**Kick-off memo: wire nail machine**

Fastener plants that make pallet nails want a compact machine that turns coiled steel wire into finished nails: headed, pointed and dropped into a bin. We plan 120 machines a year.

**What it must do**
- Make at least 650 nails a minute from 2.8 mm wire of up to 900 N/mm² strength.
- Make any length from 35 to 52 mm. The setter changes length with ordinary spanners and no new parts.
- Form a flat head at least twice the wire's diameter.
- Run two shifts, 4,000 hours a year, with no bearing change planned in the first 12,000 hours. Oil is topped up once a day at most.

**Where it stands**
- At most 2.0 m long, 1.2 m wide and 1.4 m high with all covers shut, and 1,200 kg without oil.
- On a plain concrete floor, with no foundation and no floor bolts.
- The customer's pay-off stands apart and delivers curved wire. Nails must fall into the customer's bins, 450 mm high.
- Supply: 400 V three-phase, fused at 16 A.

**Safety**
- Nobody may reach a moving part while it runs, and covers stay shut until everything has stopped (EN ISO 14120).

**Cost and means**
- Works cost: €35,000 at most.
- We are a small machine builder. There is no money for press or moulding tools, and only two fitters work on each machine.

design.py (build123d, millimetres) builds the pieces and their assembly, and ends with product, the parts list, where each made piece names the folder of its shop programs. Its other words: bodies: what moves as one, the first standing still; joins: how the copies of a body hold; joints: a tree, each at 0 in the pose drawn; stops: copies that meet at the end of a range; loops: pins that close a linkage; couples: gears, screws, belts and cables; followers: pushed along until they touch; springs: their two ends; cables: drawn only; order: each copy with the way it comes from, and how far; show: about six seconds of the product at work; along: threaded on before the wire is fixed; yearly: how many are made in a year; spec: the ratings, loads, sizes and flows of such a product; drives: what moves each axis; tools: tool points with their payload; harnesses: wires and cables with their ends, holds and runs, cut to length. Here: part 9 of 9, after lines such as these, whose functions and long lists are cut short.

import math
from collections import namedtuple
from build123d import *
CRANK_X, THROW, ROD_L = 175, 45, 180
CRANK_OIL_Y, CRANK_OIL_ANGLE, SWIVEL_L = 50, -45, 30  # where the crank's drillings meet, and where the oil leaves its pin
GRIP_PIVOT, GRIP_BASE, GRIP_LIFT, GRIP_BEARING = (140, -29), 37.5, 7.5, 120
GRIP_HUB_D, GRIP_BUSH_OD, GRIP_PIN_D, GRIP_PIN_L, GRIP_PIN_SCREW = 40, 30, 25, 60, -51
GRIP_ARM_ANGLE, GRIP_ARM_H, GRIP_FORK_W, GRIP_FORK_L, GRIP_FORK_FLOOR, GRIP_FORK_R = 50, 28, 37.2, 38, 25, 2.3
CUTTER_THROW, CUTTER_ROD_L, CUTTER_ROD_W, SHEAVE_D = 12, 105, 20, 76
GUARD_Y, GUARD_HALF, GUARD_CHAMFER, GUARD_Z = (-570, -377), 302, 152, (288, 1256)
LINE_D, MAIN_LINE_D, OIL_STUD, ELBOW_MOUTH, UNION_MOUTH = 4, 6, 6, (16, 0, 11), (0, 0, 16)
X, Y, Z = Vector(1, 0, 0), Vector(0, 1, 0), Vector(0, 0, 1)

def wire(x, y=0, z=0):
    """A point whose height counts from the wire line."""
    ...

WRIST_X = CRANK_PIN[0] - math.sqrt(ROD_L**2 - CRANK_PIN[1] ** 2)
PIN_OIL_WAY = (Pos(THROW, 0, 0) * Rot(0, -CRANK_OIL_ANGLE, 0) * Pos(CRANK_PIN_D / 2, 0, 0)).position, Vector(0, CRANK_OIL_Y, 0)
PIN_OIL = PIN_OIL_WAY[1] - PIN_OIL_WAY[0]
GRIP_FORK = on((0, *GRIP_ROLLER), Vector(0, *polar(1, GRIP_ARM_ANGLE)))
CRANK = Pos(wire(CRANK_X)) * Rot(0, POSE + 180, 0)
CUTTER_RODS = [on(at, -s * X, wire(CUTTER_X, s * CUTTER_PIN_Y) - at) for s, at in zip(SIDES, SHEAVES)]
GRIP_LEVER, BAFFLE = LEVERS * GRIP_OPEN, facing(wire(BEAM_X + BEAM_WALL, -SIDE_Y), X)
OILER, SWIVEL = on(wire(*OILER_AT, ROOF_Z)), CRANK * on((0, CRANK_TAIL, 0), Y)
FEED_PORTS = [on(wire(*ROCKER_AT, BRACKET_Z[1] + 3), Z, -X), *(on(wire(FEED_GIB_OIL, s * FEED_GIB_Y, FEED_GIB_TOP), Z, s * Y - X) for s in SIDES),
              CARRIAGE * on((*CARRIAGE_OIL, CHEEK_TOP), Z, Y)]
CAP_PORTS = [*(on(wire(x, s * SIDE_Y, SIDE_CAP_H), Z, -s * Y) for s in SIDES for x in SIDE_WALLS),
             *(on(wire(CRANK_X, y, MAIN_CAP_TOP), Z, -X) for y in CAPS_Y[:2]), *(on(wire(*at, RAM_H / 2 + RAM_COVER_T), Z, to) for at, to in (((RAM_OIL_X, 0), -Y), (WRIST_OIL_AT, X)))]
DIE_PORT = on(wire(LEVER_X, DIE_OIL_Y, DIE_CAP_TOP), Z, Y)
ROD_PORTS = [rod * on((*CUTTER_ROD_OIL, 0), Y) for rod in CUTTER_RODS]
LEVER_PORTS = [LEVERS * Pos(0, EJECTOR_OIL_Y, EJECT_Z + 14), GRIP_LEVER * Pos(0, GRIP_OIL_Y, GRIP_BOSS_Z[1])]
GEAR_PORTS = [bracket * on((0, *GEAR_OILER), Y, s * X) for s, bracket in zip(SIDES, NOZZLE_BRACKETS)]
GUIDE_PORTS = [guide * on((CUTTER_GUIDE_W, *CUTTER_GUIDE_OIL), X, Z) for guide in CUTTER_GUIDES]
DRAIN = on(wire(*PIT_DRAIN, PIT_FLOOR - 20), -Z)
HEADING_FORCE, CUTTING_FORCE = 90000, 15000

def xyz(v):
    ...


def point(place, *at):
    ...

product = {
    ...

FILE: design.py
    "spec": {
        "size": [1762, 1016, GUARD_Z[1]],
        "grams": 1000000,  # an estimate, without oil
        "volts": 400,
        "watts": 5500,
        "mates": [["Motor plate-1", "IEC 112M base"], ["Motor pulley-1", "keyed hub 28"], ["Flywheel-1", "keyed hub 55"], ["Feed disc-1", "T-slot 12"], ["Roller block-1", "T-slot 12"]],
        "work": [{"drive": "crank", "by": "motor", "out": "ram", "travel": 2 * THROW}, {"drive": "crank", "by": "motor", "out": "near cutter", "travel": 2 * CUTTER_THROW},
                 {"drive": "crank", "by": "motor", "out": "feed", "travel": 57, "newtons": 1000}],
        "flows": [
            *({"of": "oil", "in": xyz(point(port, Vector(ELBOW_MOUTH) - 2 * X)), "out": xyz(point(port, 0, 0, -13)), "bore": 2.5} for port in (*CAP_PORTS, *GUIDE_PORTS, *FEED_PORTS, DIE_PORT)),
            *({"of": "oil", "in": xyz(point(port, Vector(ELBOW_MOUTH) - 2 * X)), "out": xyz(point(port, 0, 0, -4)), "bore": 2.5} for port in (*GEAR_PORTS, OILER)),
            *({"of": "oil", "in": xyz(point(port, Vector(UNION_MOUTH) - 2 * Z)), "out": xyz(point(rod, x, 0, 0)), "bore": 2.5}
              for port, rod in zip(ROD_PORTS, CUTTER_RODS) for x in (SHEAVE_D / 2 + 3, CUTTER_ROD_L - 11)),
            *({"of": "oil", "in": xyz(point(LEVER_PORTS[k], Vector(UNION_MOUTH) - 2 * Z)), "out": xyz(out), "bore": 2.5}
              for k, out in ((0, point(LEVER_PORTS[0], 0, -18, -14)), (1, point(GRIP_LEVER * GRIP_FORK, 0, 0, -GRIP_FORK_FLOOR - 2)),
                             (1, point(GRIP_LEVER, 0, GRIP_PIVOT[0] + GRIP_BUSH_OD / 2, GRIP_PIVOT[1])))),
            {"of": "oil", "in": xyz(point(SWIVEL, 0, 0, SWIVEL_L - 2)), "out": xyz(point(CRANK, PIN_OIL_WAY[0] + 0.06 * PIN_OIL)), "bore": 2.5},
            {"of": "oil", "in": xyz(point(CAP_PORTS[9], Vector(ELBOW_MOUTH) - 2 * X)), "out": xyz(wire(WRIST_X)), "bore": 2.5},
            {"of": "oil", "in": xyz(point(DRAIN, 0, 0, -18)), "out": xyz(point(DRAIN, 0, 0, 24)), "bore": 7},
        ],
        "loads": [{"on": "Punch-1", "newtons": HEADING_FORCE, "way": xyz(X)}, {"on": "Cutter-2", "newtons": CUTTING_FORCE, "way": xyz(Y)}],
    },
}
